Visit note: school science kits, wired rail cart

The customer publishes science kits for primary schools and reviews its suppliers every year. It wants a small motor cart that runs on a straight toothed track and is driven from a hand control on a cord. Children of eight and up build it in class, with an adult near. The lesson is gearing, so the moving parts must stay in view. Volume is 20,000 kits a year. Schools lose pieces, so single pieces must be replaceable.

What they need:
- Track no longer than 230 mm, with at least 150 mm of travel.
- Cart within a 50 mm cube, cord apart, standing on its track. It lifts on and off by hand.
- Hand control within 90 x 36 x 31 mm, buttons included, for a child's hand. One button for each direction.
- Whole kit no more than 150 g with cells, for posting.
- 70 mm/s running free. It carries 50 g on top and pulls 0.4 N while doing so.
- Let go and it stops, and stays put on a desk sloping 10 degrees.
- 3 V from two AA cells (IEC LR6, up to 14.5 x 50.5 mm), which schools stock. About 0.3 W in use.
- A child's full push of 70 N on the cart's top, a button or the hand control must not break it.
- No glue in the children's build. It must come apart and go together again.
- Track pieces must take the M3 screws and 2 mm shafts of their other kits, on a 5 mm hole pitch.
- Dry classrooms, about 20 hours of running in its life. Toy safety to EN 71-1 and EN IEC 62115.

We are a mid-sized teaching-aid maker. We have sheet-metal, moulding, woodworking and laser shops, our own assembly, and outside suppliers for castings, turned and headed parts, springs, electronics, printing and textiles.

## Design

**1. Travel sets the track and the wheelbase**

Both axles must stay on the teeth. One 100.5 mm rack a side would leave about 66 mm of travel with a 28 mm wheelbase, so each rail has two. The outermost tooth gaps in use are then 194.8 mm apart, and 194.8 - 28 = 167 mm of travel on a 201 mm track.

A single 201 mm rack would need a mould twice as long and would be harder to keep straight. The half-length rack is one piece used four times. It is exactly 32 pitches of module 1 long and ends in the middle of a gap, so the teeth run on over the joint. Each rack is 5 mm wide and 10.8 mm high, with 19 holes at 5 mm pitch, alternately 3.1 mm for M3 and 2.1 mm for shafts. A plywood strip inside each rail ties the halves. Its slots let the racks be butted before the screws are tightened. Two 30 mm spacers set the gauge.

**2. Only weight holds the cart down**

Hooks under the rails would stop the wheels climbing, but then a child could not lift the cart off. So it rests on its teeth, and the 28 mm floor hangs between the rails with 1 mm each side to guide it.

The price is a limited pull. With 25 degree teeth and about 4 degrees of friction, a wheel climbs out at axle load / tan 21°. The driven axle carries about 0.15 N of the cart, plus 0.25 N from a central 50 g load: 0.40 / 0.384 = 1.0 N. Empty, it is about 0.4 N.

**3. Slowing one small motor by 26**

The pull of 0.4 N and about 0.2 N of rolling act at the wheels' 5 mm pitch radius: 3.0 N mm. I take 25% efficiency for dry gears and shafts running in wood. The motor then needs 3.0 / (26 x 0.25) = 0.46 N mm. A flat 300-size motor with a slow 3 V winding is rated at 0.48 N mm and turns at 3,750 rpm free.

- *Spur gears alone.* Two stages of 5.1 to 1 with 10-tooth pinions need a 51-tooth gear on the axle. At module 0.5 that is 26.5 mm across, reaches within 1.3 mm of the table and hits the spacers. Nor do spur gears lock when the motor is off.
- *A worm straight on the axle gear.* This gives 26 to 1 with one shaft fewer. But an 8 mm worm centred on the axle, 14.5 mm above the table, reaches down to 10.5 mm, into the floor. The motor's shaft, which ends at 13.5 mm, would hold little of its lower half.
- *Chosen: worm, 20-tooth idler, 26-tooth axle gear.* The idler lifts the worm clear and adds a second kind of gearing to look at. It also puts the motor nearer the undriven axle, which costs grip.

The worm's lead angle is 5.7 degrees, so it holds the cart as long as friction exceeds 0.1. The worm and axle gear are acetal and the idler is PA6, so both fine meshes run acetal on nylon. Wheels and racks are both PA6, which slow, light contact allows.

**4. A stalled cart must not break its gears**

On the track the wheels climb out at 1.0 N. The motor could give 2.5 x 26 x 0.25 / 5 - 0.2 = 3.05 N, so it stalls only if a hand also presses the cart down. If a child twists a driven wheel by hand, the worm will not turn. The axle gear therefore grips its smooth axle over only 1.2 mm and slips. I estimate about 70 N mm, still to be tested, against the 5 N mm at which the wheels climb. Whether the idler's teeth and the wheels' bores bear that slip is still to be worked out.

**5. Four wheels in step**

Rails with opposite teeth need both wheels of an axle in line. Each axle is 2 mm wire, 39 mm long, with a flat at each end on the same side. Each wheel has a blind D-shaped bore: the flat sets the teeth, and the bore's floor sets the distance between the wheels. The shafts run in 2.2 mm holes in the side plates, with 0.4 mm beside each hub.

**6. A frame pushed together dry**

Screws into the edge of 3 mm plywood would leave 0.5 mm of wood beside an M2 thread. Instead, laser slits free small prongs in each tab and beside each notch, and their nibs grip by 0.1 mm a side. The slots are 3.3 mm wide for plywood of 2.8 to 3.2 mm.

The 24.4 mm motor is wider than the 18 mm between the side plates. The plates therefore step down to shelf height, and the motor stands above them. The ends stay open and each side plate has two windows, so the gears show from there. The floor tabs stand 0.7 mm below the floor as feet, and off the track they keep the axle gear 0.2 mm clear of the table.

**7. A hand box round two cells**

End to end, two cells take 101 mm, too long. Side by side they take 29 mm, which with 1.2 mm walls and a little play gives a box 31.8 mm wide. With the switches beyond the cells it is 77 mm long, and 27.5 mm high over the buttons. The upper ABS shell takes contacts and board. One screw holds the lower shell, and the battery cover hooks in by two tongues and snaps shut. Two lugs inside the end wall take a pull along the box, so the latch does not.

**8. Two switches, no way to short the cells**

Each changeover switch puts one cord core on plus when pressed and on minus at rest. Pressing both or neither leaves the motor shorted on itself, which brakes it. A self-resetting 0.5 A fuse on the board, not modelled here, covers faults beyond it. The cord is knotted behind its notch in the box and the motor leads above the shelf, so the joints in the box and at the motor take no pull. The plug and socket between the knots do, and a tug may part them.

**Making**
- Racks, wheels, idler (PA6), worm, axle gear (acetal), shells, cover and buttons (ABS): injection moulded, since 80,000 racks and 80,000 wheels a year carry their tools. Their deep walls and ribs need draft.
- Side plates, floor, shelf, strips: laser-cut 3 mm plywood, flat outlines only. Roof: 6 mm plywood, its recess routed 3 mm deep, then laser-cut.
- Axles: formed from wire, hardened and nickelled. Contacts: stamped DC01, nickelled. Cell springs: coiled. Switch board: etched FR4.
- Bought: motor, idler pin, spacers, screws, nuts, switches, fuse, sockets and plugs, cord, cells.

**Assembly**
1. At our works: press on the worm, screw the motor to the shelf, knot its leads and slip them into the shelf from its edge. Solder the board, plug in the cord and close the hand box.
2. Bolt two racks to each strip, then both rails to the spacers.
3. Push the side plates into the floor, the shelf into its notches and the roof on top.
4. Slide the idler in at the open end and push its pin through. Do the same with the axle gear and its axle, then the idle axle, each with one wheel already on. Press on the last two wheels.
5. Stand the cart on the track and plug the cord into its leads.

For service, the cord unplugs, roof and shelf pull off and the motor comes out with the shelf.

**Check against the brief**
- Track 201 mm, travel 167 mm: met.
- Cart 40 x 42.6 x 43 mm: met. Lifts off: met.
- Hand box 77 x 31.8 x 27.5 mm, a button for each direction: met.
- Mass: about 135 g estimated, to be weighed.
- Speed: 76 mm/s at the motor's free speed. With 50 g aboard, 0.2 N of rolling drag brings it to about 71 mm/s. Empty, it lies between the two. A 3,500 rpm winding of the same torque would give 71 x 3,500 / 3,750 = 66 mm/s, slightly short. As the drag is a guess, the speed is to be measured.
- 0.4 N with 50 g aboard: 0.42 N at the assumed efficiency, to be tested. With the load over the idle axle the wheels would climb at or just under 0.4 N, so a rim 3 mm wide and high runs round the roof. A 50 g steel block, 18 mm wide, then stands at most 7.5 mm off the middle. That leaves 0.15 + 0.49 x 6.5 / 28 = 0.26 N on the driven axle, whose wheels climb at 0.26 / 0.384 = 0.68 N. That holds for a pull at the floor, level with the teeth. A higher one takes weight off the driven axle when that axle leads: 10 mm above the teeth it is 0.4 x 10 / 28 = 0.14 N, and the wheels then climb at 0.12 / 0.384 = 0.31 N: missed. The cart has no hitch yet: one must be drawn at floor height.
- Stops when let go: the shorted motor brakes its rotor of about 0.24 kg mm² with up to 2.5 N mm. That torque fades with the speed, so the cart runs on for about 76 x 0.24 x 393 / 2,500 = 3 mm: met.
- Stays on a 10 degree slope: 0.086 kg x 9.81 x sin 10° = 0.15 N, which the worm and the driven wheels should hold. Those wheels need 0.15 x 0.384 = 0.06 N of weight. With the load over the idle axle and the driven end uphill they would carry almost none. With the block against the rim they carry 0.26 N, less what the slope shifts downhill. Load and cart have their middles about 40 and 18 mm above the teeth, so that is (0.49 x 40 + 0.36 x 18) x sin 10° / 28 = 0.16 N, and 0.10 N stays: to be tested.
- Two AA cells, 3 V: met. Power 3 V x 0.096 A = 0.29 W, to be measured.
- 70 N push: to be tested. With all of it over the middle of one axle, the wire sees 35 N x 5.5 mm / 0.785 mm³ = 245 MPa. Near a corner of the roof, one wheel may take almost twice that load, and its wire almost 490 MPa. Drawn 23MnB4 may bend at that, so the axles must be hardened to class 8.8, with 640 MPa of yield. Over the motor the roof has no side plate under it and tips onto the can, which loads the shelf. A button's push goes through its switch to the board: the switch's maker must confirm 70 N, or the button needs a stop on the shell. The hand box's shells are still to be worked out.
- Gears in view: partly met. Whole side plates would hide them from the side, so each has a window of 7 x 5 mm at the worm and one of 3.5 x 6 mm where the idler meets the axle gear. The 2.8 mm of wood over the larger one carries the shelf, and is to be tested at 70 N. The axle gear sits behind a wheel and shows whole only from its open end. If the customer finds that too little, the plates must be opened further. No glue: met. Pieces replaceable: met, the soldered switch board as one. Soldered splices would tie motor, shelf and cord together, so a plug and socket join the cord to the motor's leads. The shelf's lead hole opens to its side edge, where the side plate keeps the leads in. Rebuilding: to be tested.
- Hole system: met. The holes start 5 mm from the joint, so those either side of it are 5 + 5 = 10 mm apart, two whole pitches; a start at 4.5 mm would leave 9 mm. The strips have a slot at every hole they cover.
- 20 hours of running in plain wood, and both toy standards: to be tested.
- Built by children: partly met. A slip at 70 N mm on a 1 mm radius means that the axle gear takes about 70 N to press on, and 70 x 0.11 / 0.08 = 96 N at its tightest, so the adult helps. The customer has yet to agree to that; otherwise the kit needs a small press. At that rate a 3.5 mm grip would take 204 N on a wheel, and a 2 mm grip 88 N on the idler. Both therefore grip over 0.8 mm: 47 N for a wheel, 64 N at its tightest, and 35 N for the idler, to be tested. At its loosest a wheel is held on by about 9 N. Flats 3.5 mm long drive the wheels, and the idler's shaft drives nothing. The axle gear can spare none. Its loosest fit keeps 0.015 of 0.08 mm interference, so about 70 x 0.015 / 0.08 = 13 N mm: enough for the 5 N mm at which the wheels climb, but the stalled motor's 2.5 x 26 x 0.25 = 16 N mm may slip it.

Weak spots still open:
- Nothing stops the cart at the track's ends, so a held button drives it off. End stops must be drawn.
- The slipping grip varies with tolerance and will relax with age. From 13 N mm it may sink below the 3.0 N mm that the pull takes, so its aged grip is to be worked out and the bore's tolerance narrowed to suit.
- A load too wide for the roof's 33 x 28 mm recess stands on the rim. Set over the idle axle, it still misses the pull and the hold on a slope. We must ask the customer for its loads' sizes; wide ones need a locating peg on the roof.

**Pull, slope, push and fits**

The tests of these four hold up the release of the model below, as do the hitch and end stops still to be drawn.

design.py (build123d, millimetres) builds the pieces and their assembly, and ends with product, the parts list, where each made piece names the folder of its shop programs. Its other words: bodies: what moves as one, the first standing still; joins: how the copies of a body hold; joints: a tree, each at 0 in the pose drawn; lifts_off: kept on by its weight, or free to be pulled out; stops: copies that meet at the end of a range; couples: gears, screws, belts and cables; springs: their two ends; cables: drawn only; order: each copy with the way it comes from, and how far; show: about six seconds of the product at work; carries: the load of its use; yearly: how many are made in a year; spec: the ratings, loads, sizes and flows of such a product; turn: leaves its place by turning; drives: what moves each axis; tools: tool points with their payload; tolerances: datums, sizes and fits that matter, by piece. Part 1 of 2:

FILE: design.py
import functools
import math

from build123d import *


# Racks and track: x along the rails, z up from the table
RACK_MODULE = 1
RACK_ANGLE = 25  # pressure angle of racks and wheels
RACK_TEETH = 32
RACK_PITCH = math.pi * RACK_MODULE
RACK_LENGTH = RACK_TEETH * RACK_PITCH
RACK_WIDTH = 5
PITCH_LINE = 9.5
RACK_TIP, RACK_ROOT_RADIUS = 1.3, 0.25  # the tips stand that far above the pitch line
HOLE_COUNT, HOLE_PITCH, HOLE_FIRST, HOLE_Z = 19, 5, 5, 3.7  # the pitch runs on over the joint
SCREW_HOLE, SCREW_RING = 3.1, 4.5  # for M3
PIN_HOLE, PIN_RING = 2.1, 3.4  # for 2 mm hobby shafts
CHANNEL_HEIGHT, CHANNEL_DEPTH, CHANNEL_END = 5.2, 1.2, 1.3
GAUGE = 30  # clear between the rails: the spacer's length
SPACER_FLATS, SPACER_THREAD = 5, 10
STRIP_LENGTH, STRIP_HEIGHT, STRIP_CORNER = 57.5, 6.4, 1.5
STRIP_SLOT = 3.7  # lets the racks be butted before the screws are tightened
TRACK_SCREW = 12
SPLICE_X = [side * (HOLE_FIRST + k * HOLE_PITCH) for side in (-1, 1) for k in (0, 4)]
STRIP_HOLES = [side * (HOLE_FIRST + k * HOLE_PITCH) for side in (-1, 1) for k in range(5)]  # every rack hole that a strip covers
SPACER_X = HOLE_FIRST + (HOLE_COUNT - 1) * HOLE_PITCH

# Cart: x from its own middle, z from the table
CART_X = 5.8
PLY = 3
CART_LENGTH, CART_WIDTH = 39, 24
ROOF_WIDTH, FLOOR_WIDTH, PLATE_CORNER = 34, 28, 2
RIM = 3  # width and height of the roof's rim, which keeps the load off the idle axle
FLOOR_TOP, SHELF_TOP, ROOF_UNDER = 11, 24, 37
STEP_X = 5  # where the side plate rises behind the motor
WINDOWS, WINDOW_CORNER = [(-4.5, 15.7, 7, 5), (7.75, 17.8, 3.5, 6)], 1  # middle and size: at the worm, and where the idler meets the axle gear
# The frame is pushed together dry: every tab has play, and two sprung prongs grip each joint by their nibs, 0.1 a side
TAB_PLAY, NIB, NIB_LENGTH, NIB_BACK = 0.1, 0.15, 1.2, 1  # the nibs' middles lie that far from the mouth or end of a joint
SLOT_WIDTH = 3.3  # takes plywood of 2.8 to 3.2
CRUSH, CRUSH_LENGTH = 0.35, 0.6  # a point in each slot holds the side plate to the slot's inner edge, and gives way to thick plywood
SLIT, PRONG = 0.2, 2
NOTCH_X, NOTCH, NOTCH_SLIT = -7.6, 11.5, 4.3
ROOF_TAB_X, ROOF_TAB = 12, 7
ROOF_SLIT = 2  # below the roof
FLOOR_TAB_X, FLOOR_TAB, FLOOR_PRONG = 13.7, 5, 1.7
FLOOR_SLIT, FLOOR_PRONG_SLIT = 3, 1.2  # above the floor; the second ends short of the axle's hole
FOOT = 0.7  # the tabs stand out under the floor, and keep the axle gear off the table
SHELF_END = 7.5
LEAD_HOLE, LEAD_HOLE_X, LEAD_HOLE_Y = 2.2, -16.8, 6.3  # passes the motor's two leads, but not their knot
LEAD_SLOT = 1.2  # lets the leads in from the shelf's side edge, one by one
GEAR_SLOT, GEAR_SLOT_X = 3.8, 7
IDLER_SLOT = 5.2
BOSS_HOLE = 6.5
WHEELBASE = 28
SHAFT, SHAFT_HOLE, LEAD_IN = 2, 2.2, 0.3
SIDE_PLAY = 0.4  # between each hub and its side plate
AXLE_LENGTH, AXLE_FLAT, AXLE_FLAT_LENGTH = 39, 0.6, 5  # the flats lie that far from the axis, both on one side
IDLER_SHAFT = 26
AXLE_BORE, SHAFT_BORE, PILOT_BORE = 1.92, 1.94, 2.1  # one grips the drawn axles, one the ground shafts of motor and idler, and one leads them in
BORE_BAND, AXLE_BAND = [-0.03, 0.035], [-0.03, 0]  # of the gripping bores and of the drawn wire, so that the widest bore still grips the thinnest axle

# Gears
BACKLASH = 0.1
WHEEL_TEETH, WHEEL_WIDTH, WHEEL_ROOT = 10, 6, 1.5
WHEEL_RADIUS = RACK_MODULE * WHEEL_TEETH / 2
WHEEL_RING, WHEEL_RING_HEIGHT, WHEEL_EYE, WHEEL_EYE_DEPTH = 5, 0.3, 2, 0.8
HUB, WHEEL_GRIP, WHEEL_FLAT = 4.5, 0.8, 3.5  # the round grip is short, for a child's push; the longer flat drives the wheel
WHEEL_HUB_LENGTH = (GAUGE - CART_WIDTH) / 2 - SIDE_PLAY
HUB_END = CART_WIDTH / 2 - PLY - SIDE_PLAY  # of the gears between the side plates
GEAR_MODULE, GEAR_ANGLE = 0.5, 20
GEAR_TEETH, GEAR_WIDTH = 26, 2
GEAR_GRIP = 1.2
IDLER_TEETH, IDLER_WIDTH, IDLER_GRIP = 20, 4, 0.8
IDLER_WEB, IDLER_RIM = 1.4, 7
WORM_PITCH_D, WORM_LENGTH, WORM_FLOOR, WORM_GRIP, WORM_ROOT_RADIUS = 5, 8, 1, 2.5, 0.15  # single start, right-handed
WORM_LEAD, WORM_BACKLASH = math.pi * GEAR_MODULE, 0.05  # with the idler's backlash and play, the axes may stand 0.2 too near
AXLE_Z = PITCH_LINE + WHEEL_RADIUS
IDLER_Z = 17
SPUR_CENTRES = GEAR_MODULE * (GEAR_TEETH + IDLER_TEETH) / 2
SPUR_SLOPE = math.degrees(math.asin((IDLER_Z - AXLE_Z) / SPUR_CENTRES))
IDLER_X = WHEELBASE / 2 - SPUR_CENTRES * math.cos(math.radians(SPUR_SLOPE))
MOTOR_X = IDLER_X - (GEAR_MODULE * IDLER_TEETH + WORM_PITCH_D) / 2

# Motor, size 300
MOTOR_D, MOTOR_HEIGHT, MOTOR_CAP = 24.4, 12.3, 4.2
MOTOR_BOSS, MOTOR_BOSS_HEIGHT, MOTOR_SHAFT = 6.4, 1.7, 10.5
MOTOR_HOLES, MOTOR_HOLE_ANGLE, MOTOR_THREAD, MOTOR_SCREW = 16, -50, 2.6, 5  # two M2, turned so that their heads clear the idler and the side plates
MOTOR_LEAD_Z, MOTOR_LEAD_GAP = 10.4, 3
MOTOR_RPM, MOTOR_RATED, MOTOR_STALL = 3750, 0.48, 2.5  # free speed, and torques in N mm, of a slow 3 V winding
WORM_BOTTOM = SHELF_TOP - MOTOR_SHAFT - WORM_FLOOR
EFFICIENCY = 0.25  # dry: worm 0.33, spur gears and racks 0.95 each, the two shafts in the plywood 0.91 each

# Hand box: x from the plain end toward the cord, y from its middle
BOX_AT, BOX_TURN = (-57, -90.1, 0), 13.6
BOX_LENGTH, BOX_CORNER = 77, 5
BOX_WIDTH = 31.8  # takes two IEC LR6 cells of 14.5 side by side
SEAM_Z, BOX_LOW, BOX_HIGH = 5.5, 17.5, 21.5
RAMP_X, RAMP_FOOT, RAMP_CROWN = 52, 2, 3
TOP_EDGE, BOTTOM_EDGE = 2.5, 3
DENT, DENT_RADIUS, DENT_SLOPE = 0.6, 25, 30  # for the thumb, in the top edge over the latch
WALL, DRAFT = 1.2, 1
TOP_WALL = 1.5  # of the top and the plain end, so that ribs leave no sink in the gloss
RIB, RIB_DRAFT = 0.9, 0.5
COVER_END, COVER_GAP = 59, 0.2
CORD_NOTCH, CORD_NOTCH_TOP = 3, 8.5
BUTTON_X, BUTTON_Y, BUTTON_D, BUTTON_TOP, BUTTON_HOLE = 67, 7, 6.4, 27.5, 6.9
BUTTON_FLANGE, BUTTON_FLANGE_THICK, BUTTON_FLANGE_TOP, BUTTON_STROKE = 7.8, 1, 19.7, 2
CELL_D, CELL_LENGTH, CELL_Y, CELL_Z = 14.3, 50.3, 7.25, 8.6  # IEC LR6
PARTITION_X = 58.9
DIVIDER, DIVIDER_GAP = (10, 48), 9  # ribs that part the cells
LIP_Z, CHEEK_Z, TIE_RIB_Z, HORN_Z = 12, 8, 14, 7.5  # where ribs end
HORN_Y = 8
REST, PLAY = 1.4, 0.15  # ribs under the board, and room between mouldings
HEAD_SEAT, HEAD_BOSS = 4.6, 6.6
BOSS_X, BOSS_D, PILOT, BOX_SCREW, BOX_SCREW_Z = 64, 4.4, 1.75, 9.5, 4.1
MOAT, MOAT_DEPTH = 1, 0.4  # thins the top round and inside the boss, against sink
LATCH_Z, LATCH_WINDOW, LATCH_PLAY, LATCH_MOUTH = 11.5, 2.6, 0.2, 0.5
LATCH_WIDTH, LATCH_ROOT, LATCH_NECK, LATCH_BARB, LATCH_PRELOAD = 6, 1.5, 1.1, 0.7, 0.2
LATCH_HEAD, LATCH_POINT = 2, 0.4  # its height over the catch, and its width at the top
LATCH_HOOK = 10  # degrees by which barb and sill slope, so that a pull draws them together
SILL_X = TOP_WALL + (LATCH_Z - SEAM_Z) * math.tan(math.radians(DRAFT))
LATCH_X = SILL_X - LATCH_PRELOAD  # the arm's face as moulded: it presses on the end wall
LUG, LUG_Y, LUG_END, LUG_TOP = 1.4, 10.85, 4.4, 7.3
TONGUE_Y, TONGUE_WIDTH, TONGUE_LENGTH, TONGUE_THICK = 6.5, 5, 2, 1
BOARD_X, BOARD_LENGTH, BOARD_WIDTH, BOARD_CORNER, BOARD_Z, BOARD_THICK = 60, 14.4, 26, 2, SEAM_Z, 1.6
BOARD_TOP = BOARD_Z + BOARD_THICK
BOARD_HOLE, BOARD_NOTCH_X, BOARD_NOTCH_Y = 2.4, 71.2, 10.5  # the cord passes down through the notch
SWITCH, SWITCH_HEIGHT, SWITCH_PITCH, SWITCH_ROWS, SWITCH_HOLE = 8, 8.5, 2.5, 5, 0.9  # 8 x 8 push switch
SWITCH_PINS = [(i * SWITCH_PITCH, j * SWITCH_ROWS / 2) for j in (-1, 1) for i in (-1, 0, 1)]
STEM, STEM_Z, STEM_HEIGHT = (3, 2), BOARD_TOP + 11, 3
# The socket lies under the board, open to the fingers while the lower shell is off
SOCKET_X, SOCKET_Y, SOCKET_PITCH, SOCKET_HOLE = 72.45, -5.5, 1.25, 0.5  # PicoBlade 53048, side entry
SOCKET_WIDTH, SOCKET_HEIGHT, SOCKET_BACK, SOCKET_MOUTH = 4.25, 3.5, -1.05, 4.45  # along y from its pins
PLUG_WIDTH, PLUG_HEIGHT, PLUG_NOSE, PLUG_END, PLUG_KEY = 3.45, 2.4, 1.85, 5.85, 1
LEAD_SOCKET_BACK, LEAD_DEPTH = -5, 3  # PicoBlade 51047, in line: its back, and how deep the motor's leads enter it

# Cell contacts: plates with a dimple for a cell's plus and a coil spring round it for a minus. Each is pushed up to a seat between two cheeks, in which its barbs bite
STRIP, STRIP_BEND = 0.3, 0.3
CONTACT_TOP, CONTACT_LENGTH, CONTACT_HALF, CONTACT_CORNER = 15.7, 10.4, 4.6, 1.2
CONTACT_LAP, CONTACT_PLAY = 1.2, 0.05  # of the lips in front, at their roots
DIMPLE, DIMPLE_HEIGHT = 3, 0.6
TAIL_WIDTH, TAIL_Z = 2.4, 4.6  # runs under the partition
PIN_X, PIN_WIDTH, PIN_TOP, PIN_SEAT = 61.7, 1.2, 7.9, 1.5  # the tail's end, which stands up through the board
LINK_X, CONTACT_X = 2.7, 58  # their backs
LINK_BAR, LINK_GAP = 1.7, 7.2  # the latch stands in the gap
LINK_NOTCH_X, LINK_NOTCH_Y = 8.1, 10  # room for the cover's lugs
BARB_X, BARB_LENGTH, BARB = 6, 2, 0.3
SPRING_D, SPRING_WIRE, SPRING_COILS, SPRING_FREE = 5.5, 0.5, 3, 7  # 3 to 6 N on cells of 49.2 to 50.5
SPRING_FITTED = round(CONTACT_X - LINK_X - 2 * STRIP - DIMPLE_HEIGHT - CELL_LENGTH, 2)
LINK_HALF = CELL_Y + CONTACT_HALF
CONTACT_DROP = CONTACT_TOP - TAIL_Z  # from its top edge to the tail
DIMPLE_X = CONTACT_TOP - CELL_Z

# Wiring
CORE, CORD_Z = 1, 7.9
KNOT_RADIUS, KNOT_SWING, LEAD_BEND = 1.9, 1, 3
JOINT_AT, JOINT_TURN = (-87.2, -32.8, 24.8), -65  # the plug and socket between the cord and the motor's leads

LOW = (Align.CENTER, Align.CENTER, Align.MIN)
HIGH = (Align.CENTER, Align.CENTER, Align.MAX)


def looking_down(z):
    return Plane((0, 0, z), x_dir=(1, 0, 0), z_dir=(0, 0, -1))


def both(x, y):
    return [(x, y), (x, -y)]


# Track


@functools.cache
def make_rack():
    """Lies on its side: x from the butt joint, y up, z across."""
    flank = math.tan(math.radians(RACK_ANGLE))
    with BuildSketch() as gap:
        Polygon((0, -RACK_PITCH / 4 / flank), (RACK_PITCH / 4 + RACK_TIP * flank, RACK_TIP), (-RACK_PITCH / 4 - RACK_TIP * flank, RACK_TIP), align=None)
        fillet(gap.vertices().sort_by(Axis.Y)[0], RACK_ROOT_RADIUS)
    holes = [(HOLE_FIRST + k * HOLE_PITCH, HOLE_Z) for k in range(HOLE_COUNT)]
    with BuildPart() as rack:
        with BuildSketch():
            Rectangle(RACK_LENGTH, PITCH_LINE + RACK_TIP, align=Align.MIN)
            with Locations([(k * RACK_PITCH, PITCH_LINE) for k in range(RACK_TEETH + 1)]):
                add(gap.sketch, mode=Mode.SUBTRACT)
        extrude(amount=RACK_WIDTH / 2, both=True)
        with BuildSketch(Plane.XY.offset(RACK_WIDTH / 2), Plane.XY.offset(CHANNEL_DEPTH - RACK_WIDTH / 2)):
            with Locations((RACK_LENGTH / 2, HOLE_Z)):
                RectangleRounded(RACK_LENGTH - 2 * CHANNEL_END, CHANNEL_HEIGHT, 0.4)
            with Locations(holes[::2]):
                Circle(SCREW_RING / 2, mode=Mode.SUBTRACT)
            with Locations(holes[1::2]):
                Circle(PIN_RING / 2, mode=Mode.SUBTRACT)
        extrude(amount=-CHANNEL_DEPTH, mode=Mode.SUBTRACT)
        with Locations(holes[::2]):
            Hole(SCREW_HOLE / 2)
        with Locations(holes[1::2]):
            Hole(PIN_HOLE / 2)
    return rack.part


def make_splice_strip():
    with BuildPart() as strip:
        with BuildSketch():
            RectangleRounded(STRIP_LENGTH, STRIP_HEIGHT, STRIP_CORNER)
            with Locations([(x, 0) for x in STRIP_HOLES]):
                SlotOverall(STRIP_SLOT, SCREW_HOLE, mode=Mode.SUBTRACT)
        extrude(amount=PLY)
    return strip.part


def make_spacer():
    with BuildPart() as spacer:
        with BuildSketch():
            RegularPolygon(SPACER_FLATS / 2, 6, major_radius=False, rotation=30)
        extrude(amount=GAUGE)
        Cylinder(1.5, SPACER_THREAD, align=LOW, mode=Mode.SUBTRACT)  # M3
        with Locations((0, 0, GAUGE)):
            Cylinder(1.5, SPACER_THREAD, align=HIGH, mode=Mode.SUBTRACT)
    return spacer.part


def pan_screw(d, length, head, height, point):
    with BuildPart() as screw:
        with BuildSketch(Plane.XZ):
            with BuildLine():
                Polyline((head * 0.28, height), (0, height), (0, -length), (d / 2 - point[0], -length), (d / 2, point[1] - length), (d / 2, 0), (head / 2, 0), (head / 2, height * 0.45))
                RadiusArc((head / 2, height * 0.45), (head * 0.28, height), -height * 0.7)
            make_face()
        revolve(axis=Axis.Z)
        for turn in (0, 90):  # cross recess
            with BuildSketch(Plane.XZ.rotated((0, 0, turn))):
                Polygon((-head * 0.27, height), (-d * 0.15, height * 0.3), (d * 0.15, height * 0.3), (head * 0.27, height), align=None)
            extrude(amount=d * 0.11, both=True, mode=Mode.SUBTRACT)
    return screw.part


def make_track_screw():
    return pan_screw(3, TRACK_SCREW, 5.6, 2.4, (0.35, 0.35))


def make_motor_screw():
    return pan_screw(2, MOTOR_SCREW, 4, 1.6, (0.25, 0.25))


def make_box_screw():
    return pan_screw(2.2, BOX_SCREW, 4.2, 1.8, (0.9, 1.75))


def make_nut():
    with BuildPart() as nut:
        Cylinder(3.2, 2.4, align=LOW)
        chamfer(nut.edges().filter_by(GeomType.CIRCLE), 0.4)
        with BuildSketch():
            RegularPolygon(5.5 / 2, 6, major_radius=False)
            Circle(1.5, mode=Mode.SUBTRACT)  # M3
        extrude(amount=2.4, mode=Mode.INTERSECT)
    return nut.part


# Cart frame


def nib():
    """A low lens on a prong's flank, which the mating piece presses aside."""
    with BuildSketch(mode=Mode.PRIVATE) as lens:
        with BuildLine():
            for side in (-1, 1):
                SagittaArc((0, -NIB_LENGTH / 2), (0, NIB_LENGTH / 2), side * NIB)
        make_face()
    return lens.sketch


def make_side_plate():
    """Lies flat: y is the height above the table. The slits free the prongs that grip shelf, roof and floor."""
    half, cheek, heel = CART_LENGTH / 2, (NOTCH + TAB_PLAY) / 2, FLOOR_TAB_X - FLOOR_TAB / 2
    top, sole = ROOF_UNDER + PLY, FLOOR_TOP - PLY - FOOT
    rising, hanging = (Align.CENTER, Align.MIN), (Align.CENTER, Align.MAX)
    pair = lambda middle, off, y: [(middle - off, y), (middle + off, y)]
    with BuildPart() as plate:
        with BuildSketch() as outline:
            Polygon((-half, FLOOR_TOP), (half, FLOOR_TOP), (half, ROOF_UNDER), (STEP_X, ROOF_UNDER), (STEP_X, SHELF_TOP), (-half, SHELF_TOP), align=None)
            with Locations((ROOF_TAB_X, top)):
                Rectangle(ROOF_TAB, PLY, align=hanging)
            with Locations(pair(0, FLOOR_TAB_X, sole)):
                Rectangle(FLOOR_TAB, PLY + FOOT, align=rising)
            with Locations((NOTCH_X, SHELF_TOP)):
                Rectangle(2 * cheek, PLY, align=hanging, mode=Mode.SUBTRACT)
            levels = outline.vertices().group_by(Axis.Y)
            mouth = [v for v in outline.vertices() if abs(v.Y - SHELF_TOP) < 0.01 and abs(v.X - NOTCH_X) < cheek + 0.01]
            chamfer([*levels[0], *levels[-1], *mouth], LEAD_IN)
            with Locations(*pair(NOTCH_X, cheek, SHELF_TOP - NIB_BACK), *pair(ROOF_TAB_X, ROOF_TAB / 2, top - NIB_BACK), *pair(0, heel, FLOOR_TOP - PLY + NIB_BACK)):
                add(nib())
            with Locations(pair(NOTCH_X, NOTCH / 2 + PRONG, SHELF_TOP)):
                Rectangle(SLIT, NOTCH_SLIT, align=hanging, mode=Mode.SUBTRACT)
            with Locations(pair(ROOF_TAB_X, (ROOF_TAB + SLIT) / 2, ROOF_UNDER)):
                Rectangle(SLIT, ROOF_SLIT, align=hanging, mode=Mode.SUBTRACT)
            with Locations(pair(ROOF_TAB_X, (ROOF_TAB - SLIT) / 2 - PRONG, top)):
                Rectangle(SLIT, PLY + ROOF_SLIT, align=hanging, mode=Mode.SUBTRACT)
            with Locations(pair(0, heel - SLIT / 2, FLOOR_TOP)):
                Rectangle(SLIT, FLOOR_SLIT, align=rising, mode=Mode.SUBTRACT)
            with Locations(pair(0, heel + FLOOR_PRONG + SLIT / 2, sole)):
                Rectangle(SLIT, FOOT + PLY + FLOOR_PRONG_SLIT, align=rising, mode=Mode.SUBTRACT)
            fillet([v for v in outline.vertices() if abs(v.Y - FLOOR_TOP) < 0.01 and abs(v.X) < heel - SLIT / 2], 1)
            for x, y, width, height in WINDOWS:
                with Locations((x, y)):
                    RectangleRounded(width, height, WINDOW_CORNER, mode=Mode.SUBTRACT)
            with Locations(*pair(0, WHEELBASE / 2, AXLE_Z), (IDLER_X, IDLER_Z)):
                Circle(SHAFT_HOLE / 2, mode=Mode.SUBTRACT)
        extrude(amount=PLY)
    return plate.part


def tab_slots(xs, tab):
    """The slots for both side plates' tabs. Their inner edges lie in line with the shelf's."""
    inner = CART_WIDTH / 2 - PLY
    with BuildSketch(mode=Mode.PRIVATE) as slots:
        with Locations([(x, inner) for x in xs]):
            Rectangle(tab + TAB_PLAY, SLOT_WIDTH, align=(Align.CENTER, Align.MIN))
        with Locations([(x, inner + SLOT_WIDTH) for x in xs]):
            Polygon((-CRUSH_LENGTH / 2, 0), (0, -CRUSH), (CRUSH_LENGTH / 2, 0), align=None, mode=Mode.SUBTRACT)
        mirror(about=Plane.XZ)
    return slots.sketch


def make_roof():
    with BuildPart() as roof:
        with BuildSketch():
            RectangleRounded(CART_LENGTH, ROOF_WIDTH, PLATE_CORNER)
            add(tab_slots([ROOF_TAB_X], ROOF_TAB), mode=Mode.SUBTRACT)
            with Locations((MOTOR_X, 0)):
                Circle(BOSS_HOLE / 2, mode=Mode.SUBTRACT)
        extrude(amount=PLY)
        with BuildSketch(Plane.XY.offset(PLY)):  # the rim, left standing round a routed recess
            RectangleRounded(CART_LENGTH, ROOF_WIDTH, PLATE_CORNER)
            RectangleRounded(CART_LENGTH - 2 * RIM, ROOF_WIDTH - 2 * RIM, PLATE_CORNER, mode=Mode.SUBTRACT)
        extrude(amount=RIM)
    return roof.part


def make_floor():
    with BuildPart() as floor:
        with BuildSketch():
            RectangleRounded(CART_LENGTH, FLOOR_WIDTH, PLATE_CORNER)
            add(tab_slots([-FLOOR_TAB_X, FLOOR_TAB_X], FLOOR_TAB), mode=Mode.SUBTRACT)
            with Locations((GEAR_SLOT_X, 0)):
                Rectangle(CART_LENGTH / 2, GEAR_SLOT, align=(Align.MIN, Align.CENTER), mode=Mode.SUBTRACT)
        extrude(amount=PLY)
    return floor.part


def motor_holes(x):
    a = math.radians(MOTOR_HOLE_ANGLE)
    return [(x + side * MOTOR_HOLES / 2 * math.cos(a), side * MOTOR_HOLES / 2 * math.sin(a)) for side in (1, -1)]


def make_shelf():
    with BuildPart() as shelf:
        with BuildSketch():
            with Locations((-CART_LENGTH / 2, 0)):
                Rectangle(CART_LENGTH / 2 + SHELF_END, CART_WIDTH - 2 * PLY, align=(Align.MIN, Align.CENTER))
            with Locations((NOTCH_X, 0)):
                Rectangle(NOTCH, CART_WIDTH)
            with Locations((MOTOR_X, 0)):  # seat of the motor's boss, open toward the idler
                Circle(BOSS_HOLE / 2, mode=Mode.SUBTRACT)
                Rectangle(CART_LENGTH / 2, IDLER_SLOT, align=(Align.MIN, Align.CENTER), mode=Mode.SUBTRACT)
            with Locations(motor_holes(MOTOR_X)):
                Circle(SHAFT_HOLE / 2, mode=Mode.SUBTRACT)  # M2 clearance
            with Locations((LEAD_HOLE_X, LEAD_HOLE_Y)):
                Circle(LEAD_HOLE / 2, mode=Mode.SUBTRACT)
                Rectangle(LEAD_SLOT, CART_WIDTH, align=(Align.CENTER, Align.MIN), mode=Mode.SUBTRACT)  # closed by the side plate
        extrude(amount=PLY)
    return shelf.part


# Drive


def make_axle():
    """Smooth wire; the flats at its ends face +x, and set the teeth of its two wheels in line."""
    with BuildPart() as axle:
        Cylinder(SHAFT / 2, AXLE_LENGTH)
        chamfer(axle.edges().filter_by(GeomType.CIRCLE), LEAD_IN)
        with Locations([(AXLE_FLAT, 0, end * (AXLE_LENGTH - AXLE_FLAT_LENGTH) / 2) for end in (-1, 1)]):
            Box(SHAFT, SHAFT, AXLE_FLAT_LENGTH, align=(Align.MIN, Align.CENTER, Align.CENTER), mode=Mode.SUBTRACT)
    return axle.part


def make_idler_shaft():
    with BuildPart() as pin:
        Cylinder(SHAFT / 2, IDLER_SHAFT, align=LOW)
        chamfer(pin.edges().filter_by(GeomType.CIRCLE), 0.2)
    return pin.part


def involute_outline(module, teeth, angle, dedendum):
    """One tooth stands on +x; the flanks are radial below the base circle."""
    pitch, a = module * teeth / 2, math.radians(angle)
    base, tip, root = pitch * math.cos(a), pitch + module, pitch - dedendum
    start = max(base, root)

    def at(r, side, middle):
        roll = math.acos(min(base / r, 1))
        turn = middle + side * ((math.pi * module / 2 - BACKLASH) / (2 * pitch) + math.tan(a) - a - math.tan(roll) + roll)
        return r * math.cos(turn), r * math.sin(turn)

    radii = [start + (tip - start) * (k / 5) ** 1.5 for k in range(6)]
    with BuildSketch(mode=Mode.PRIVATE) as outline:
        with BuildLine():
            for k in range(teeth):
                middle, following = 2 * math.pi * k / teeth, 2 * math.pi * (k + 1) / teeth
                for side in (-1, 1):
                    Spline([at(r, side, middle) for r in radii])
                    if root < start:
                        Line(at(root, side, middle), at(start, side, middle))
                RadiusArc(at(tip, -1, middle), at(tip, 1, middle), -tip)
                RadiusArc(at(root, 1, middle), at(root, -1, following), -root)
        make_face()
        fillet([v for v in outline.vertices() if math.hypot(v.X, v.Y) < root + 0.001], 0.3 * module)
    return outline.sketch


def press_bore(bore, mouth, start, stop, end=None):
    """The shaft goes in at the mouth, by a lead-in and a pilot, and is gripped from start to stop. There the bore is blind, or runs on clear to its end."""
    grip, pilot, slope = bore / 2, PILOT_BORE / 2, math.tan(math.radians(RIB_DRAFT))
    wide = pilot + (start - mouth) * slope
    way_in = [(wide + LEAD_IN, mouth), (wide, mouth + LEAD_IN), (pilot, start - LEAD_IN)]
    way_out = [(0, stop)] if end is None else [(pilot, stop), (pilot + (end - stop) * slope, end), (0, end)]
    with BuildPart(mode=Mode.PRIVATE) as hole:
        with BuildSketch(Plane.XZ):
            Polygon((0, mouth), *way_in, (grip, start), (grip, stop), *way_out, align=None)
        revolve(axis=Axis.Z)
    return hole.part


@functools.cache
def make_wheel():
    """Pressed on until the axle's end meets the floor of its bore. The bore's flat stands square to a tooth, so that one wheel serves both sides."""
    floor, face = (AXLE_LENGTH - GAUGE) / 2, WHEEL_WIDTH + WHEEL_RING_HEIGHT
    flat, start = AXLE_FLAT - (SHAFT - AXLE_BORE) / 2, floor - WHEEL_FLAT
    with BuildPart() as wheel:
        extrude(involute_outline(RACK_MODULE, WHEEL_TEETH, RACK_ANGLE, WHEEL_ROOT), amount=WHEEL_WIDTH)
        Cylinder(WHEEL_RING / 2, face, align=LOW)
        Cylinder(HUB / 2, WHEEL_HUB_LENGTH, align=HIGH)  # runs against the side plate
        add(press_bore(AXLE_BORE, -WHEEL_HUB_LENGTH, floor - WHEEL_GRIP, floor), mode=Mode.SUBTRACT)
        with BuildSketch(Plane.XZ):  # the flat, with a ramp that turns the axle to it
            Polygon((PILOT_BORE / 2 + 0.1, start - 1), (HUB / 3, start - 1), (HUB / 3, floor), (flat, floor), (flat, start), align=None)
        extrude(amount=PILOT_BORE / 2, both=True)
        with Locations((0, 0, face)):
            Cylinder(WHEEL_EYE / 2, WHEEL_EYE_DEPTH, align=HIGH, mode=Mode.SUBTRACT)
    return wheel.part


def make_axle_gear():
    """Its hub bears on the near side plate while the axle is pushed through, and so sets its place.
    The short smooth grip is the overload clutch: it drives the wheels, and slips before a tooth breaks."""
    with BuildPart() as gear:
        extrude(involute_outline(GEAR_MODULE, GEAR_TEETH, GEAR_ANGLE, 1.25 * GEAR_MODULE), amount=GEAR_WIDTH / 2, both=True)
        with BuildSketch(Plane.XY.offset(GEAR_WIDTH / 2)):
            Circle(HUB / 2)
        extrude(amount=HUB_END - GEAR_WIDTH / 2, taper=RIB_DRAFT)
        add(press_bore(AXLE_BORE, -GEAR_WIDTH / 2, GEAR_WIDTH / 2 - GEAR_GRIP, GEAR_WIDTH / 2, HUB_END), mode=Mode.SUBTRACT)
    return gear.part


def make_idler_gear():
    """Its two hubs set the end play between the side plates, wherever the shaft stands in it."""
    with BuildPart() as gear:
        extrude(involute_outline(GEAR_MODULE, IDLER_TEETH, GEAR_ANGLE, 1.25 * GEAR_MODULE), amount=IDLER_WIDTH / 2, both=True)
        for web in (Plane.XY.offset(IDLER_WEB / 2), looking_down(-IDLER_WEB / 2)):
            with BuildSketch(web):
                Circle(IDLER_RIM / 2)
            extrude(amount=IDLER_WIDTH / 2, mode=Mode.SUBTRACT)
            with BuildSketch(web):
                Circle(HUB / 2)
            extrude(amount=HUB_END - IDLER_WEB / 2, taper=RIB_DRAFT)
        add(press_bore(SHAFT_BORE, -HUB_END, -IDLER_GRIP / 2, IDLER_GRIP / 2, HUB_END), mode=Mode.SUBTRACT)
    return gear.part


@functools.cache
def make_worm():
    """On +x the middle of a groove lies at every whole lead above z = 0. Pressed on until the shaft's end meets the floor of its bore."""
    pitch, flank = WORM_PITCH_D / 2, math.tan(math.radians(GEAR_ANGLE))
    tip, root = pitch + GEAR_MODULE, pitch - 1.25 * GEAR_MODULE
    half = lambda r: WORM_LEAD / 4 + WORM_BACKLASH / 2 + (r - pitch) * flank
    with BuildPart() as groove:
        with BuildLine() as path:
            Helix(WORM_LEAD, WORM_LEAD, pitch)
        with BuildSketch(Plane.XZ) as section:
            Polygon((root, -half(root)), (tip + 0.2, -half(tip + 0.2)), (tip + 0.2, half(tip + 0.2)), (root, half(root)), align=None)
            fillet(section.vertices().group_by(Axis.X)[0], WORM_ROOT_RADIUS)
        sweep(path=path.line, is_frenet=True)
    with BuildPart() as worm:
        Cylinder(tip, WORM_LENGTH, align=LOW, rotation=(0, 0, 45))
        for k in range(-1, math.ceil(WORM_LENGTH / WORM_LEAD) + 1):
            with Locations((0, 0, k * WORM_LEAD)):
                add(groove.part, mode=Mode.SUBTRACT)
        add(press_bore(SHAFT_BORE, -WORM_LENGTH, -WORM_FLOOR - WORM_GRIP, -WORM_FLOOR), rotation=(180, 0, 0), mode=Mode.SUBTRACT)
    return worm.part


def make_motor_can():
    """Stands on its front face, the shaft down."""
    with BuildPart() as can:
        Cylinder(MOTOR_D / 2, MOTOR_HEIGHT, align=LOW)
        fillet(can.edges().sort_by(Axis.Z)[0], 0.8)
        chamfer(can.edges().sort_by(Axis.Z)[-1], 0.2)
        with BuildSketch(Plane.XY.offset(MOTOR_HEIGHT - MOTOR_CAP)):  # seam of the end cap
            Circle(MOTOR_D / 2 + 1)
            Circle(MOTOR_D / 2 - 0.2, mode=Mode.SUBTRACT)
        extrude(amount=0.3, mode=Mode.SUBTRACT)
        Cylinder(MOTOR_BOSS / 2, MOTOR_BOSS_HEIGHT, align=HIGH)
        Cylinder(MOTOR_BOSS / 2 - 0.2, MOTOR_HEIGHT + 0.6, align=LOW)
        with Locations((-MOTOR_D / 2, 0, MOTOR_LEAD_Z)):  # outlet of the leads
            Box(2, MOTOR_LEAD_GAP + 3, 2.4)
        with Locations((0, 0, 3)):  # room of the armature
            Cylinder(8.5, 6.5, align=LOW, mode=Mode.SUBTRACT)
        with Locations((0, 0, MOTOR_HEIGHT - 0.3)):
            Cylinder(SHAFT / 2 + 0.02, MOTOR_HEIGHT + MOTOR_BOSS_HEIGHT, align=HIGH, mode=Mode.SUBTRACT)
        with Locations(motor_holes(0)):
            Cylinder(1, MOTOR_THREAD, align=LOW, mode=Mode.SUBTRACT)  # M2
    return can.part


def make_motor_rotor():
    with BuildPart() as rotor:
        with Locations((0, 0, -MOTOR_SHAFT)):
            Cylinder(SHAFT / 2, MOTOR_SHAFT + MOTOR_HEIGHT - 0.4, align=LOW)
        chamfer(rotor.edges().filter_by(GeomType.CIRCLE), 0.2)
        with Locations((0, 0, 3.1)):
            Cylinder(2, 6.3, align=LOW)
        with BuildSketch(Plane.XY.offset(4)):  # three wound poles
            Circle(8.2)
            with PolarLocations(6, 3):
                SlotOverall(7, 2, mode=Mode.SUBTRACT)
        extrude(amount=4)
    return rotor.part


# Hand box


def box_plan(inset, extra=0):
    with BuildSketch(mode=Mode.PRIVATE) as plan:
        with Locations(((BOX_LENGTH + extra) / 2, 0)):
            RectangleRounded(BOX_LENGTH - 2 * inset - extra, BOX_WIDTH - 2 * inset, BOX_CORNER - inset)
    return plan.sketch


@functools.cache
def upper_skin(inset, extra=0):
    """The box above the seam, that far inside its outer face, and by extra further at the top and the plain end."""
    deep = inset + extra
    low, high = BOX_LOW - deep, BOX_HIGH - deep
    foot = RAMP_X + deep * math.tan(math.radians(22.5))
    crown = foot + high - low
    with BuildPart(mode=Mode.PRIVATE) as skin:
        with BuildSketch(Plane.XY.offset(SEAM_Z)):
            add(box_plan(inset, extra))
        extrude(amount=BOX_HIGH, taper=DRAFT)
        with BuildSketch(Plane.XZ) as side:
            Polygon((-1, 0), (BOX_LENGTH + 1, 0), (BOX_LENGTH + 1, high), (crown, high), (foot, low), (-1, low), align=None)
            fillet(side.vertices().sort_by_distance((foot, low, 0))[0], RAMP_FOOT + deep)
            fillet(side.vertices().sort_by_distance((crown, high, 0))[0], RAMP_CROWN - deep)
        extrude(amount=BOX_WIDTH, both=True, mode=Mode.INTERSECT)
        fillet([e for e in skin.edges() if e.bounding_box().min.Z > low - 0.01 and not (abs(e.center().Y) < 0.01 and BOX_CORNER < e.center().X < BOX_LENGTH - BOX_CORNER)], TOP_EDGE - deep)
    return skin.part


def upper_room():
    return upper_skin(WALL, TOP_WALL - WALL)


@functools.cache
def lower_skin(inset):
    """The box below the seam, that far inside its outer face."""
    with BuildPart(mode=Mode.PRIVATE) as skin:
        with BuildSketch(looking_down(SEAM_Z)):
            add(box_plan(inset))
        extrude(amount=SEAM_Z - inset, taper=DRAFT)
        fillet(skin.faces().sort_by(Axis.Z)[0].edges(), BOTTOM_EDGE - inset)
    return skin.part


def rib(x0, x1, y0, y1, root, tip):
    """A drafted block, of that size at its root."""
    with BuildPart(mode=Mode.PRIVATE) as block:
        with BuildSketch(Plane(((x0 + x1) / 2, (y0 + y1) / 2, root), x_dir=(1, 0, 0), z_dir=(0, 0, tip - root))):
            Rectangle(abs(x1 - x0), abs(y1 - y0))
        extrude(amount=abs(tip - root), taper=RIB_DRAFT)
    return block.part


def latch_way():
    """The window in which the barb catches, and the ramp that leads it there as the cover swings shut."""
    half = LATCH_WIDTH / 2 + LATCH_PLAY
    with BuildPart(mode=Mode.PRIVATE) as way:
        with BuildSketch(Plane.XZ):
            Polygon((LATCH_MOUTH, SEAM_Z), (LINK_X, SEAM_Z), (LINK_X, LATCH_Z - 0.5), (SILL_X, LATCH_Z - 0.5), align=None)
        extrude(amount=LATCH_WIDTH, both=True)
        add(rib(0, LINK_X, -half - 0.1, half + 0.1, SEAM_Z, LATCH_Z), mode=Mode.INTERSECT)
        with BuildSketch(Plane.XZ):
            Polygon((0, LATCH_Z - SILL_X * math.tan(math.radians(LATCH_HOOK))), (SILL_X, LATCH_Z), (LINK_X, LATCH_Z), (LINK_X, LATCH_Z + LATCH_WINDOW), (0, LATCH_Z + LATCH_WINDOW), align=None)
        extrude(amount=half, both=True)
    return way.part


def holder(wall, back, dimples, edges):
    """The ribs for one contact plate, from the wall behind it. edges: the y of each edge, and the way out from it."""
    way = math.copysign(1, back - wall)
    lean = (BOX_HIGH - CELL_Z) * math.tan(math.radians(RIB_DRAFT))
    face = back + way * (STRIP + CONTACT_PLAY)
    with BuildPart(mode=Mode.PRIVATE) as ribs:
        for y in dimples:  # a rib behind the dimple takes the spring's force, and steps forward as the plate's seat
            add(rib(wall, back + way * lean, y - RIB / 2, y + RIB / 2, BOX_HIGH, SEAM_Z))
            add(rib(wall, face + way * RIB, y - RIB / 2, y + RIB / 2, BOX_HIGH, CONTACT_TOP))
        for y, out in edges:  # a cheek for the barb, and a lip that keeps the plate upright and a reversed cell off the dimple
            add(rib(wall, face + way * RIB, y, y + out * RIB, BOX_HIGH, CHEEK_Z))
            add(rib(face, face + way * RIB, y - out * CONTACT_LAP, y + out * RIB, BOX_HIGH, LIP_Z))
    return ribs.part


@functools.cache
def make_upper_shell():
    side, ceiling, partition = BOX_WIDTH / 2, BOX_HIGH - TOP_WALL, PARTITION_X + RIB / 2
    boss_draft = (ceiling - BOARD_TOP) * math.tan(math.radians(RIB_DRAFT))
    with BuildPart() as inside:
        add(rib(PARTITION_X, PARTITION_X + RIB, -side, side, BOX_HIGH, SEAM_Z))
        add(rib(*DIVIDER, -RIB / 2, RIB / 2, BOX_LOW, CELL_Z + DIVIDER_GAP / 2))  # parts the cells
        add(rib(partition, BOSS_X, -RIB / 2, RIB / 2, BOX_HIGH, TIE_RIB_Z))
        add(holder(0, LINK_X, (-CELL_Y, CELL_Y), [(s * LINK_HALF, s) for s in (-1, 1)]))
        for y in (-CELL_Y, CELL_Y):
            add(holder(partition, CONTACT_X, (y,), [(y + s * CONTACT_HALF, s) for s in (-1, 1)]))
        with Locations((BOSS_X, 0, BOARD_TOP)):
            Cone(BOSS_D / 2, BOSS_D / 2 + boss_draft, BOX_HIGH - BOARD_TOP, align=LOW)
        add(upper_skin(WALL / 2), mode=Mode.INTERSECT)
    reach = TOP_EDGE + DENT_RADIUS - DENT
    edge = Vector(TOP_EDGE + (BOX_LOW - TOP_EDGE - SEAM_Z) * math.tan(math.radians(DRAFT)), 0, BOX_LOW - TOP_EDGE)
    with BuildPart() as shell:
        add(upper_skin(0))
        with Locations(edge + Vector(-reach, 0, 0).rotate(Axis.Y, DENT_SLOPE)):
            Sphere(DENT_RADIUS, rotation=(0, 0, 180), mode=Mode.SUBTRACT)
        add(upper_room(), mode=Mode.SUBTRACT)
        with Locations((BOSS_X, 0, ceiling)):
            Cone(BOSS_D / 2 + MOAT + MOAT_DEPTH, BOSS_D / 2 + MOAT, MOAT_DEPTH, align=LOW, mode=Mode.SUBTRACT)
        add(inside.part)
        with Locations((BOSS_X, 0, BOARD_TOP)):  # pilot of the tapping screw
            Cone(PILOT / 2, PILOT / 2 - boss_draft, ceiling + MOAT_DEPTH - BOARD_TOP, align=LOW, mode=Mode.SUBTRACT)
        with Locations([(x, y, BOX_HIGH) for x, y in both(BUTTON_X, BUTTON_Y)]):
            Cylinder(BUTTON_HOLE / 2, 2 * TOP_WALL, align=HIGH, mode=Mode.SUBTRACT)
        with BuildSketch(Plane.YZ.offset(BOX_LENGTH)):  # notch for the cord
            with Locations((0, SEAM_Z)):
                RectangleRounded(CORD_NOTCH, 2 * (CORD_NOTCH_TOP - SEAM_Z), 0.6)
        extrude(amount=-2 * WALL, mode=Mode.SUBTRACT)
        add(latch_way(), mode=Mode.SUBTRACT)
    return shell.part


def tray(x0, x1):
    with BuildPart(mode=Mode.PRIVATE) as part:
        add(lower_skin(0))
        add(lower_skin(WALL), mode=Mode.SUBTRACT)
        with Locations(((x0 + x1) / 2, 0, 0)):
            Box(x1 - x0, 2 * BOX_WIDTH, 4 * SEAM_Z, mode=Mode.INTERSECT)
    return part.part


@functools.cache
def make_battery_cover():
    end, catch = COVER_END - COVER_GAP / 2, LATCH_Z + LATCH_PLAY
    root, neck, barb, point = LATCH_X + 0.1 + LATCH_ROOT, LATCH_X + LATCH_NECK, LATCH_X - LATCH_BARB, catch + LATCH_HEAD
    with BuildPart() as latch:  # the pointed head finds the shell's mouth; a finger nail presses it in
        with BuildSketch(Plane.XZ):
            Polygon((LATCH_X + 0.1, WALL / 2), (root + 0.6, WALL / 2), (root + 0.6, WALL), (root, WALL + 0.6), (neck, catch), (neck - 0.02, point),
                    (neck - LATCH_POINT, point), (barb, catch + 0.3), (barb, catch - LATCH_BARB * math.tan(math.radians(LATCH_HOOK))), (LATCH_X, catch), align=None)
        extrude(amount=LATCH_WIDTH, both=True)
        add(rib(-1, 5, -LATCH_WIDTH / 2, LATCH_WIDTH / 2, 0, 2 * LATCH_Z), mode=Mode.INTERSECT)
    with BuildPart() as lug:  # bears inside the shell's end wall, so that a pull along the box never loads the latch
        with BuildSketch(Plane.XZ):
            Polygon((0, 0), (2 * LUG_END, 0), (2 * LUG_END, WALL), (LUG_END + 0.1, WALL + 0.6), (LUG_END, LUG_TOP), (TOP_WALL + PLAY + 0.5, LUG_TOP), (TOP_WALL + PLAY + 0.05, LUG_TOP - 0.6), (TOP_WALL + PLAY, SEAM_Z), (0, SEAM_Z), align=None)
        extrude(amount=LUG, both=True)
        add(rib(-1, 3 * LUG_END, -LUG / 2, LUG / 2, 0, LUG_TOP), mode=Mode.INTERSECT)
    with BuildPart() as lugs:
        with Locations(both(0, LUG_Y)):
            add(lug.part)
        with BuildPart(mode=Mode.INTERSECT):
            add(lower_skin(WALL / 2))
            with Locations((0, 0, SEAM_Z)):
                Box(BOX_LENGTH, BOX_WIDTH, LUG_TOP, align=LOW)
    with BuildPart() as cover:
        add(tray(-1, end))
        with Locations((-1, 0, 0)):  # room round the latch
            Box(LATCH_X + 1.1, LATCH_WIDTH + 2, 4 * SEAM_Z, align=(Align.MIN, Align.CENTER, Align.CENTER), mode=Mode.SUBTRACT)
        add(latch.part)
        add(lugs.part)
        add(rib(*DIVIDER, -RIB / 2, RIB / 2, WALL / 2, CELL_Z - DIVIDER_GAP / 2))  # parts the cells
        with BuildSketch(*[Plane.XZ.offset(y) for y in (-TONGUE_Y, TONGUE_Y)]):  # tongues over the lower shell's floor, with heels that butt on its edge
            Polygon((end - 1.6, WALL), (end, WALL), (end, 0.2), (end + COVER_GAP, WALL - 0.2), (end + COVER_GAP, WALL + PLAY), (end + TONGUE_LENGTH - LEAD_IN, WALL + PLAY),
                    (end + TONGUE_LENGTH, WALL + PLAY + LEAD_IN), (end + TONGUE_LENGTH, WALL + PLAY + TONGUE_THICK), (end - 0.5, WALL + PLAY + TONGUE_THICK), align=None)
        extrude(amount=TONGUE_WIDTH / 2, both=True)
    return cover.part


@functools.cache
def make_lower_shell():
    start, side, wall = COVER_END + COVER_GAP / 2, BOX_WIDTH / 2, WALL + PLAY
    board_end = BOARD_X + BOARD_LENGTH + PLAY
    with BuildPart() as rests:  # carry the board and the horns
        for s in (-1, 1):
            add(rib(BUTTON_X - REST / 2, BUTTON_X + REST / 2, s * (BOARD_WIDTH / 2 - 1.5), s * side, 0, BOARD_Z))
            add(rib(board_end - 0.1, BOX_LENGTH, s * HORN_Y - REST / 2, s * HORN_Y + REST / 2, 0, BOARD_Z))
        add(lower_skin(WALL / 2), mode=Mode.INTERSECT)
    with BuildPart() as shell:
        add(tray(start, BOX_LENGTH + 1))
        add(rests.part)
        for s in (-1, 1):  # horns that find the upper shell and the board's edge
            add(rib(BUTTON_X - WALL / 2, BUTTON_X + WALL / 2, s * (BOARD_WIDTH / 2 + PLAY), s * (side - wall), BOARD_Z, HORN_Z))
            add(rib(board_end, BOX_LENGTH - wall, s * HORN_Y - WALL / 2, s * HORN_Y + WALL / 2, BOARD_Z, HORN_Z))
        add(rib(start + 0.5, BOSS_X, TONGUE_WIDTH / 2 - TONGUE_Y + PLAY, TONGUE_Y - TONGUE_WIDTH / 2 - PLAY, WALL / 2, WALL + 0.8))  # guides the cover's tongues
        with Locations((BOSS_X, 0, WALL / 2)):
            Cone(HEAD_BOSS / 2 + 0.1, HEAD_BOSS / 2, BOARD_Z - WALL / 2, align=LOW)
        with Locations((BOSS_X, 0, 0)):
            Cone(HEAD_SEAT / 2 + 0.05, HEAD_SEAT / 2, BOX_SCREW_Z, align=LOW, mode=Mode.SUBTRACT)
            Hole(BOARD_HOLE / 2)
    return shell.part


@functools.cache
def make_button():
    height, flange = BUTTON_TOP - STEM_Z, BUTTON_FLANGE_TOP - STEM_Z
    with BuildPart() as button:
        Cylinder(BUTTON_D / 2, flange, align=LOW)
        with BuildSketch(Plane.XY.offset(flange)):
            Circle(BUTTON_D / 2)
        extrude(amount=height - flange, taper=0.75)
        fillet(button.edges().sort_by(Axis.Z)[-1], 0.4)
        with Locations((0, 0, flange)):  # keeps it in the box and on its stem, 0.3 under the ceiling
            Cylinder(BUTTON_FLANGE / 2, BUTTON_FLANGE_THICK, align=HIGH)
        with BuildSketch():  # grips the switch's 3 x 2 stem
            Rectangle(STEM[0] - 0.08, STEM[1] - 0.08)
        extrude(amount=STEM_HEIGHT, mode=Mode.SUBTRACT)
        chamfer(button.faces().sort_by(Axis.Z)[0].inner_wires()[0].edges(), LEAD_IN)
        with BuildSketch(Plane.XY.offset(STEM_HEIGHT)):
            Rectangle(STEM[0] - 0.08, STEM[1] - 0.08)
        extrude(amount=height - STEM_HEIGHT - 1.6, taper=DRAFT, mode=Mode.SUBTRACT)
    return button.part


def contact_plate(half, dimples):
    """Lies on its back: x down from its top edge, z toward the cells."""
    with BuildPart(mode=Mode.PRIVATE) as plate:
        with BuildSketch() as outline:
            Rectangle(CONTACT_LENGTH, 2 * half, align=(Align.MIN, Align.CENTER))
            chamfer(outline.vertices().group_by(Axis.X)[0], CONTACT_CORNER)
            Polygon(*both(BARB_X - BARB_LENGTH, half), *both(BARB_X, -half - BARB), align=None)
        extrude(amount=STRIP)
        for z, mode in ((STRIP, Mode.ADD), (0, Mode.SUBTRACT)):
            with Locations([(DIMPLE_X, y, z) for y in dimples]):
                Cone(DIMPLE / 2 + DIMPLE_HEIGHT, DIMPLE / 2, DIMPLE_HEIGHT, align=LOW, mode=mode)
    return plate.part


@functools.cache
def make_link_contact():
    with BuildPart() as link:
        add(contact_plate(LINK_HALF, (-CELL_Y, CELL_Y)))
        with BuildSketch():
            with Locations((LINK_BAR, 0)):
                Rectangle(CONTACT_LENGTH, LINK_GAP, align=(Align.MIN, Align.CENTER))
            with Locations(both(LINK_NOTCH_X, LINK_HALF)):
                Rectangle(CONTACT_LENGTH, 2 * (LINK_HALF - LINK_NOTCH_Y), align=(Align.MIN, Align.CENTER))
        extrude(amount=STRIP, mode=Mode.SUBTRACT)
    return link.part


@functools.cache
def make_cell_contact():
    """Its tail runs back under the partition and up through the board, which stands on the pin's shoulders."""
    near, far = CONTACT_X - PIN_X + STRIP / 2, CONTACT_X - PIN_X - STRIP / 2
    tip, knee = CONTACT_TOP - PIN_TOP, CONTACT_DROP + STRIP
    with BuildPart() as tail:
        with BuildSketch(Plane.XZ) as side:
            Polygon((CONTACT_LENGTH, 0), (CONTACT_DROP, 0), (CONTACT_DROP, near), (tip, near), (tip, far), (knee, far), (knee, STRIP), (CONTACT_LENGTH, STRIP), align=None)
            fillet(side.vertices().group_by(Axis.X)[-1], STRIP_BEND + STRIP)
            fillet([v for v in side.vertices() if abs(v.X - CONTACT_DROP) < 0.01], STRIP_BEND)
        extrude(amount=TAIL_WIDTH / 2, both=True)
        with BuildSketch(Plane.XY.offset(far)):
            with Locations(both(CONTACT_TOP - BOARD_Z, TAIL_WIDTH / 2)):
                Rectangle(CONTACT_LENGTH, TAIL_WIDTH - PIN_WIDTH, align=(Align.MAX, Align.CENTER))
        extrude(amount=STRIP, mode=Mode.SUBTRACT)
    with BuildPart() as contact:
        add(contact_plate(CONTACT_HALF, (0,)))
        add(tail.part)
    return contact.part


def make_cell_spring():
    with BuildPart() as spring:
        Cylinder(SPRING_D / 2, SPRING_FITTED, align=LOW)
        Hole(SPRING_D / 2 - SPRING_WIRE)
    return spring.part


def make_switch_board():
    """In the hand box's own x and y."""
    with BuildPart() as board:
        with BuildSketch() as outline:
            with Locations((BOARD_X + BOARD_LENGTH / 2, 0)):
                RectangleRounded(BOARD_LENGTH, BOARD_WIDTH, BOARD_CORNER)
            with Locations((BOARD_NOTCH_X, BOARD_NOTCH_Y)):
                Rectangle(BOARD_LENGTH, BOARD_WIDTH, align=Align.MIN, mode=Mode.SUBTRACT)
            fillet([v for v in outline.vertices() if v.X > BOARD_NOTCH_X - 0.01 and v.Y > 0], 1)
            with Locations((BOSS_X, 0)):
                Circle(BOARD_HOLE / 2, mode=Mode.SUBTRACT)
            with Locations(both(BUTTON_X, BUTTON_Y)), Locations(SWITCH_PINS):
                Circle(SWITCH_HOLE / 2, mode=Mode.SUBTRACT)
            with Locations(both(PIN_X, CELL_Y)):
                Circle(PIN_SEAT / 2, mode=Mode.SUBTRACT)
            with Locations((SOCKET_X, SOCKET_Y)), GridLocations(SOCKET_PITCH, 0, 2, 1):
                Circle(SOCKET_HOLE / 2, mode=Mode.SUBTRACT)
        extrude(amount=BOARD_THICK)
    return board.part


def make_switch_body():
    with BuildPart() as body:
        Box(SWITCH, SWITCH, SWITCH_HEIGHT, align=LOW)
        with Locations((0, 0, 3.5 - BUTTON_STROKE)):
            Box(5.6, 5.6, 4 + BUTTON_STROKE, align=LOW, mode=Mode.SUBTRACT)
            Box(4.1, 4.1, SWITCH_HEIGHT, align=LOW, mode=Mode.SUBTRACT)
        with Locations(SWITCH_PINS):
            Cylinder(0.35, 3, align=HIGH)
    return body.part


def make_switch_stem():
    with BuildPart() as stem:
        with Locations((0, 0, 3.5)):
            Box(5.5, 5.5, 4, align=LOW)
            Box(4, 4, STEM_Z - BOARD_TOP - 3.5, align=LOW)
        with Locations((0, 0, STEM_Z - BOARD_TOP)):
            Box(*STEM, STEM_HEIGHT, align=LOW)
    return stem.part


def socket_shell(back):
    """Lies under z = 0, its mouth toward +y."""
    with BuildPart(mode=Mode.PRIVATE) as shell:
        with BuildSketch(Plane.XZ.offset(-SOCKET_MOUTH)):
            Rectangle(SOCKET_WIDTH, SOCKET_HEIGHT, align=(Align.CENTER, Align.MAX))
        extrude(amount=SOCKET_MOUTH - back)
        with BuildSketch(Plane.XZ.offset(-SOCKET_MOUTH)):
            with Locations((0, -SOCKET_HEIGHT / 2)):
                Rectangle(PLUG_WIDTH, PLUG_HEIGHT)
                Rectangle(PLUG_KEY + 0.1, SOCKET_HEIGHT, align=(Align.CENTER, Align.MAX))  # keyway
        extrude(amount=SOCKET_MOUTH - PLUG_NOSE, mode=Mode.SUBTRACT)
    return shell.part


def make_socket():
    """Hangs under the board."""
    with BuildPart() as socket:
        add(socket_shell(SOCKET_BACK))
        with GridLocations(SOCKET_PITCH, 0, 2, 1):
            Cylinder(0.2, 2.3, align=LOW)
    return socket.part


def make_lead_socket():
    """Takes the motor's two leads in its back, and the cord's plug in its mouth."""
    with BuildPart() as socket:
        add(socket_shell(LEAD_SOCKET_BACK))
        with BuildSketch(Plane.XZ.offset(-LEAD_SOCKET_BACK)):
            with Locations((0, -SOCKET_HEIGHT / 2)), GridLocations(SOCKET_PITCH, 0, 2, 1):
                Circle(CORE / 2)
        extrude(amount=-LEAD_DEPTH, mode=Mode.SUBTRACT)
    return socket.part


def make_plug():
    with BuildPart() as plug:
        with BuildSketch(Plane.XZ.offset(-PLUG_END)):
            with Locations((0, -SOCKET_HEIGHT / 2)):
                Rectangle(PLUG_WIDTH + 0.02, PLUG_HEIGHT + 0.02)
                Rectangle(PLUG_KEY, SOCKET_HEIGHT / 2, align=(Align.CENTER, Align.MAX))  # key
        extrude(amount=PLUG_END - PLUG_NOSE)
        with Locations((0, PLUG_END, -SOCKET_HEIGHT / 2)):  # rim for the finger nails
            Box(SOCKET_WIDTH, 1, SOCKET_HEIGHT - 0.3, align=(Align.CENTER, Align.MAX, Align.CENTER))
    return plug.part


def make_cell():
    with BuildPart() as cell:
        Cylinder(CELL_D / 2, CELL_LENGTH - 1.2, align=LOW)
        fillet(cell.edges().filter_by(GeomType.CIRCLE), 0.5)
        Cylinder(2.55, CELL_LENGTH, align=LOW)
    return cell.part


# Places

BOX = Location(BOX_AT, (0, 0, BOX_TURN))
JOINT = Location(JOINT_AT, (0, 0, JOINT_TURN))
JOINT_WAY = list(Vector(0, 1, 0).rotate(Axis.Z, JOINT_TURN))  # from the motor's leads toward the cord
CART = Pos(CART_X, 0, 0)
TO_NEAR, TO_FAR = Rot(90, 0, 0), Rot(-90, 0, 0)  # a piece's z toward -y or +y
FACING = {-1: TO_NEAR, 1: TO_FAR}
RAIL_Y = (GAUGE + RACK_WIDTH) / 2
DRIVEN_X, IDLE_X = CART_X + WHEELBASE / 2, CART_X - WHEELBASE / 2
IDLER_PHASE = SPUR_SLOPE + 180 / IDLER_TEETH
WORM_PHASE = -360 * (IDLER_Z + GEAR_MODULE * IDLER_TEETH / 2 * math.radians(IDLER_PHASE % (360 / IDLER_TEETH)) - WORM_BOTTOM) / WORM_LEAD
LAST_TOOTH = RACK_LENGTH - RACK_PITCH
TRAVEL = [round(-LAST_TOOTH - IDLE_X), round(LAST_TOOTH - DRIVEN_X)]


def axle_place(x):
    """Turned as far as it has rolled from the middle of the track."""
    return Pos(x, 0, AXLE_Z) * Rot(0, 90 + math.degrees(x / WHEEL_RADIUS), 0)


def in_box(x, y, z):
    return list((BOX * Pos(x, y, z)).position)


def box_way(x, y, z):
    return list(Vector(x, y, z).rotate(Axis.Z, BOX_TURN))


def spring_place(side):
    """Where a cell's spring stands on its plate, z toward the cell's plus."""
    x, turn = (LINK_X + STRIP, 0) if side < 0 else (CONTACT_X - STRIP, 180)
    return BOX * Pos(x, side * CELL_Y, CELL_Z) * Rot(0, 0, turn) * Rot(0, 90, 0)


def in_joint(side, y):
    """A point on one core's line through the plug and socket behind the cart."""
    return list((JOINT * Pos(side * SOCKET_PITCH / 2, y, -SOCKET_HEIGHT / 2)).position)


if __name__ == "__main__":
    rack, strip, spacer, screw, nut = make_rack(), make_splice_strip(), make_spacer(), make_track_screw(), make_nut()
    side_plate, axle, wheel, motor_screw, plug = make_side_plate(), make_axle(), make_wheel(), make_motor_screw(), make_plug()
    button, switch, stem, contact, spring, cell = make_button(), make_switch_body(), make_switch_stem(), make_cell_contact(), make_cell_spring(), make_cell()
    assembly = Compound(children=[
        *[Pos(0, s * RAIL_Y, 0) * Rot(0, 0, turn) * TO_NEAR * rack for s in (-1, 1) for turn in (0, 180)],  # Rack
        *[Pos(0, s * GAUGE / 2, HOLE_Z) * FACING[-s] * strip for s in (-1, 1)],  # Splice strip
        *[Pos(s * SPACER_X, GAUGE / 2, HOLE_Z) * TO_NEAR * spacer for s in (-1, 1)],  # Spacer
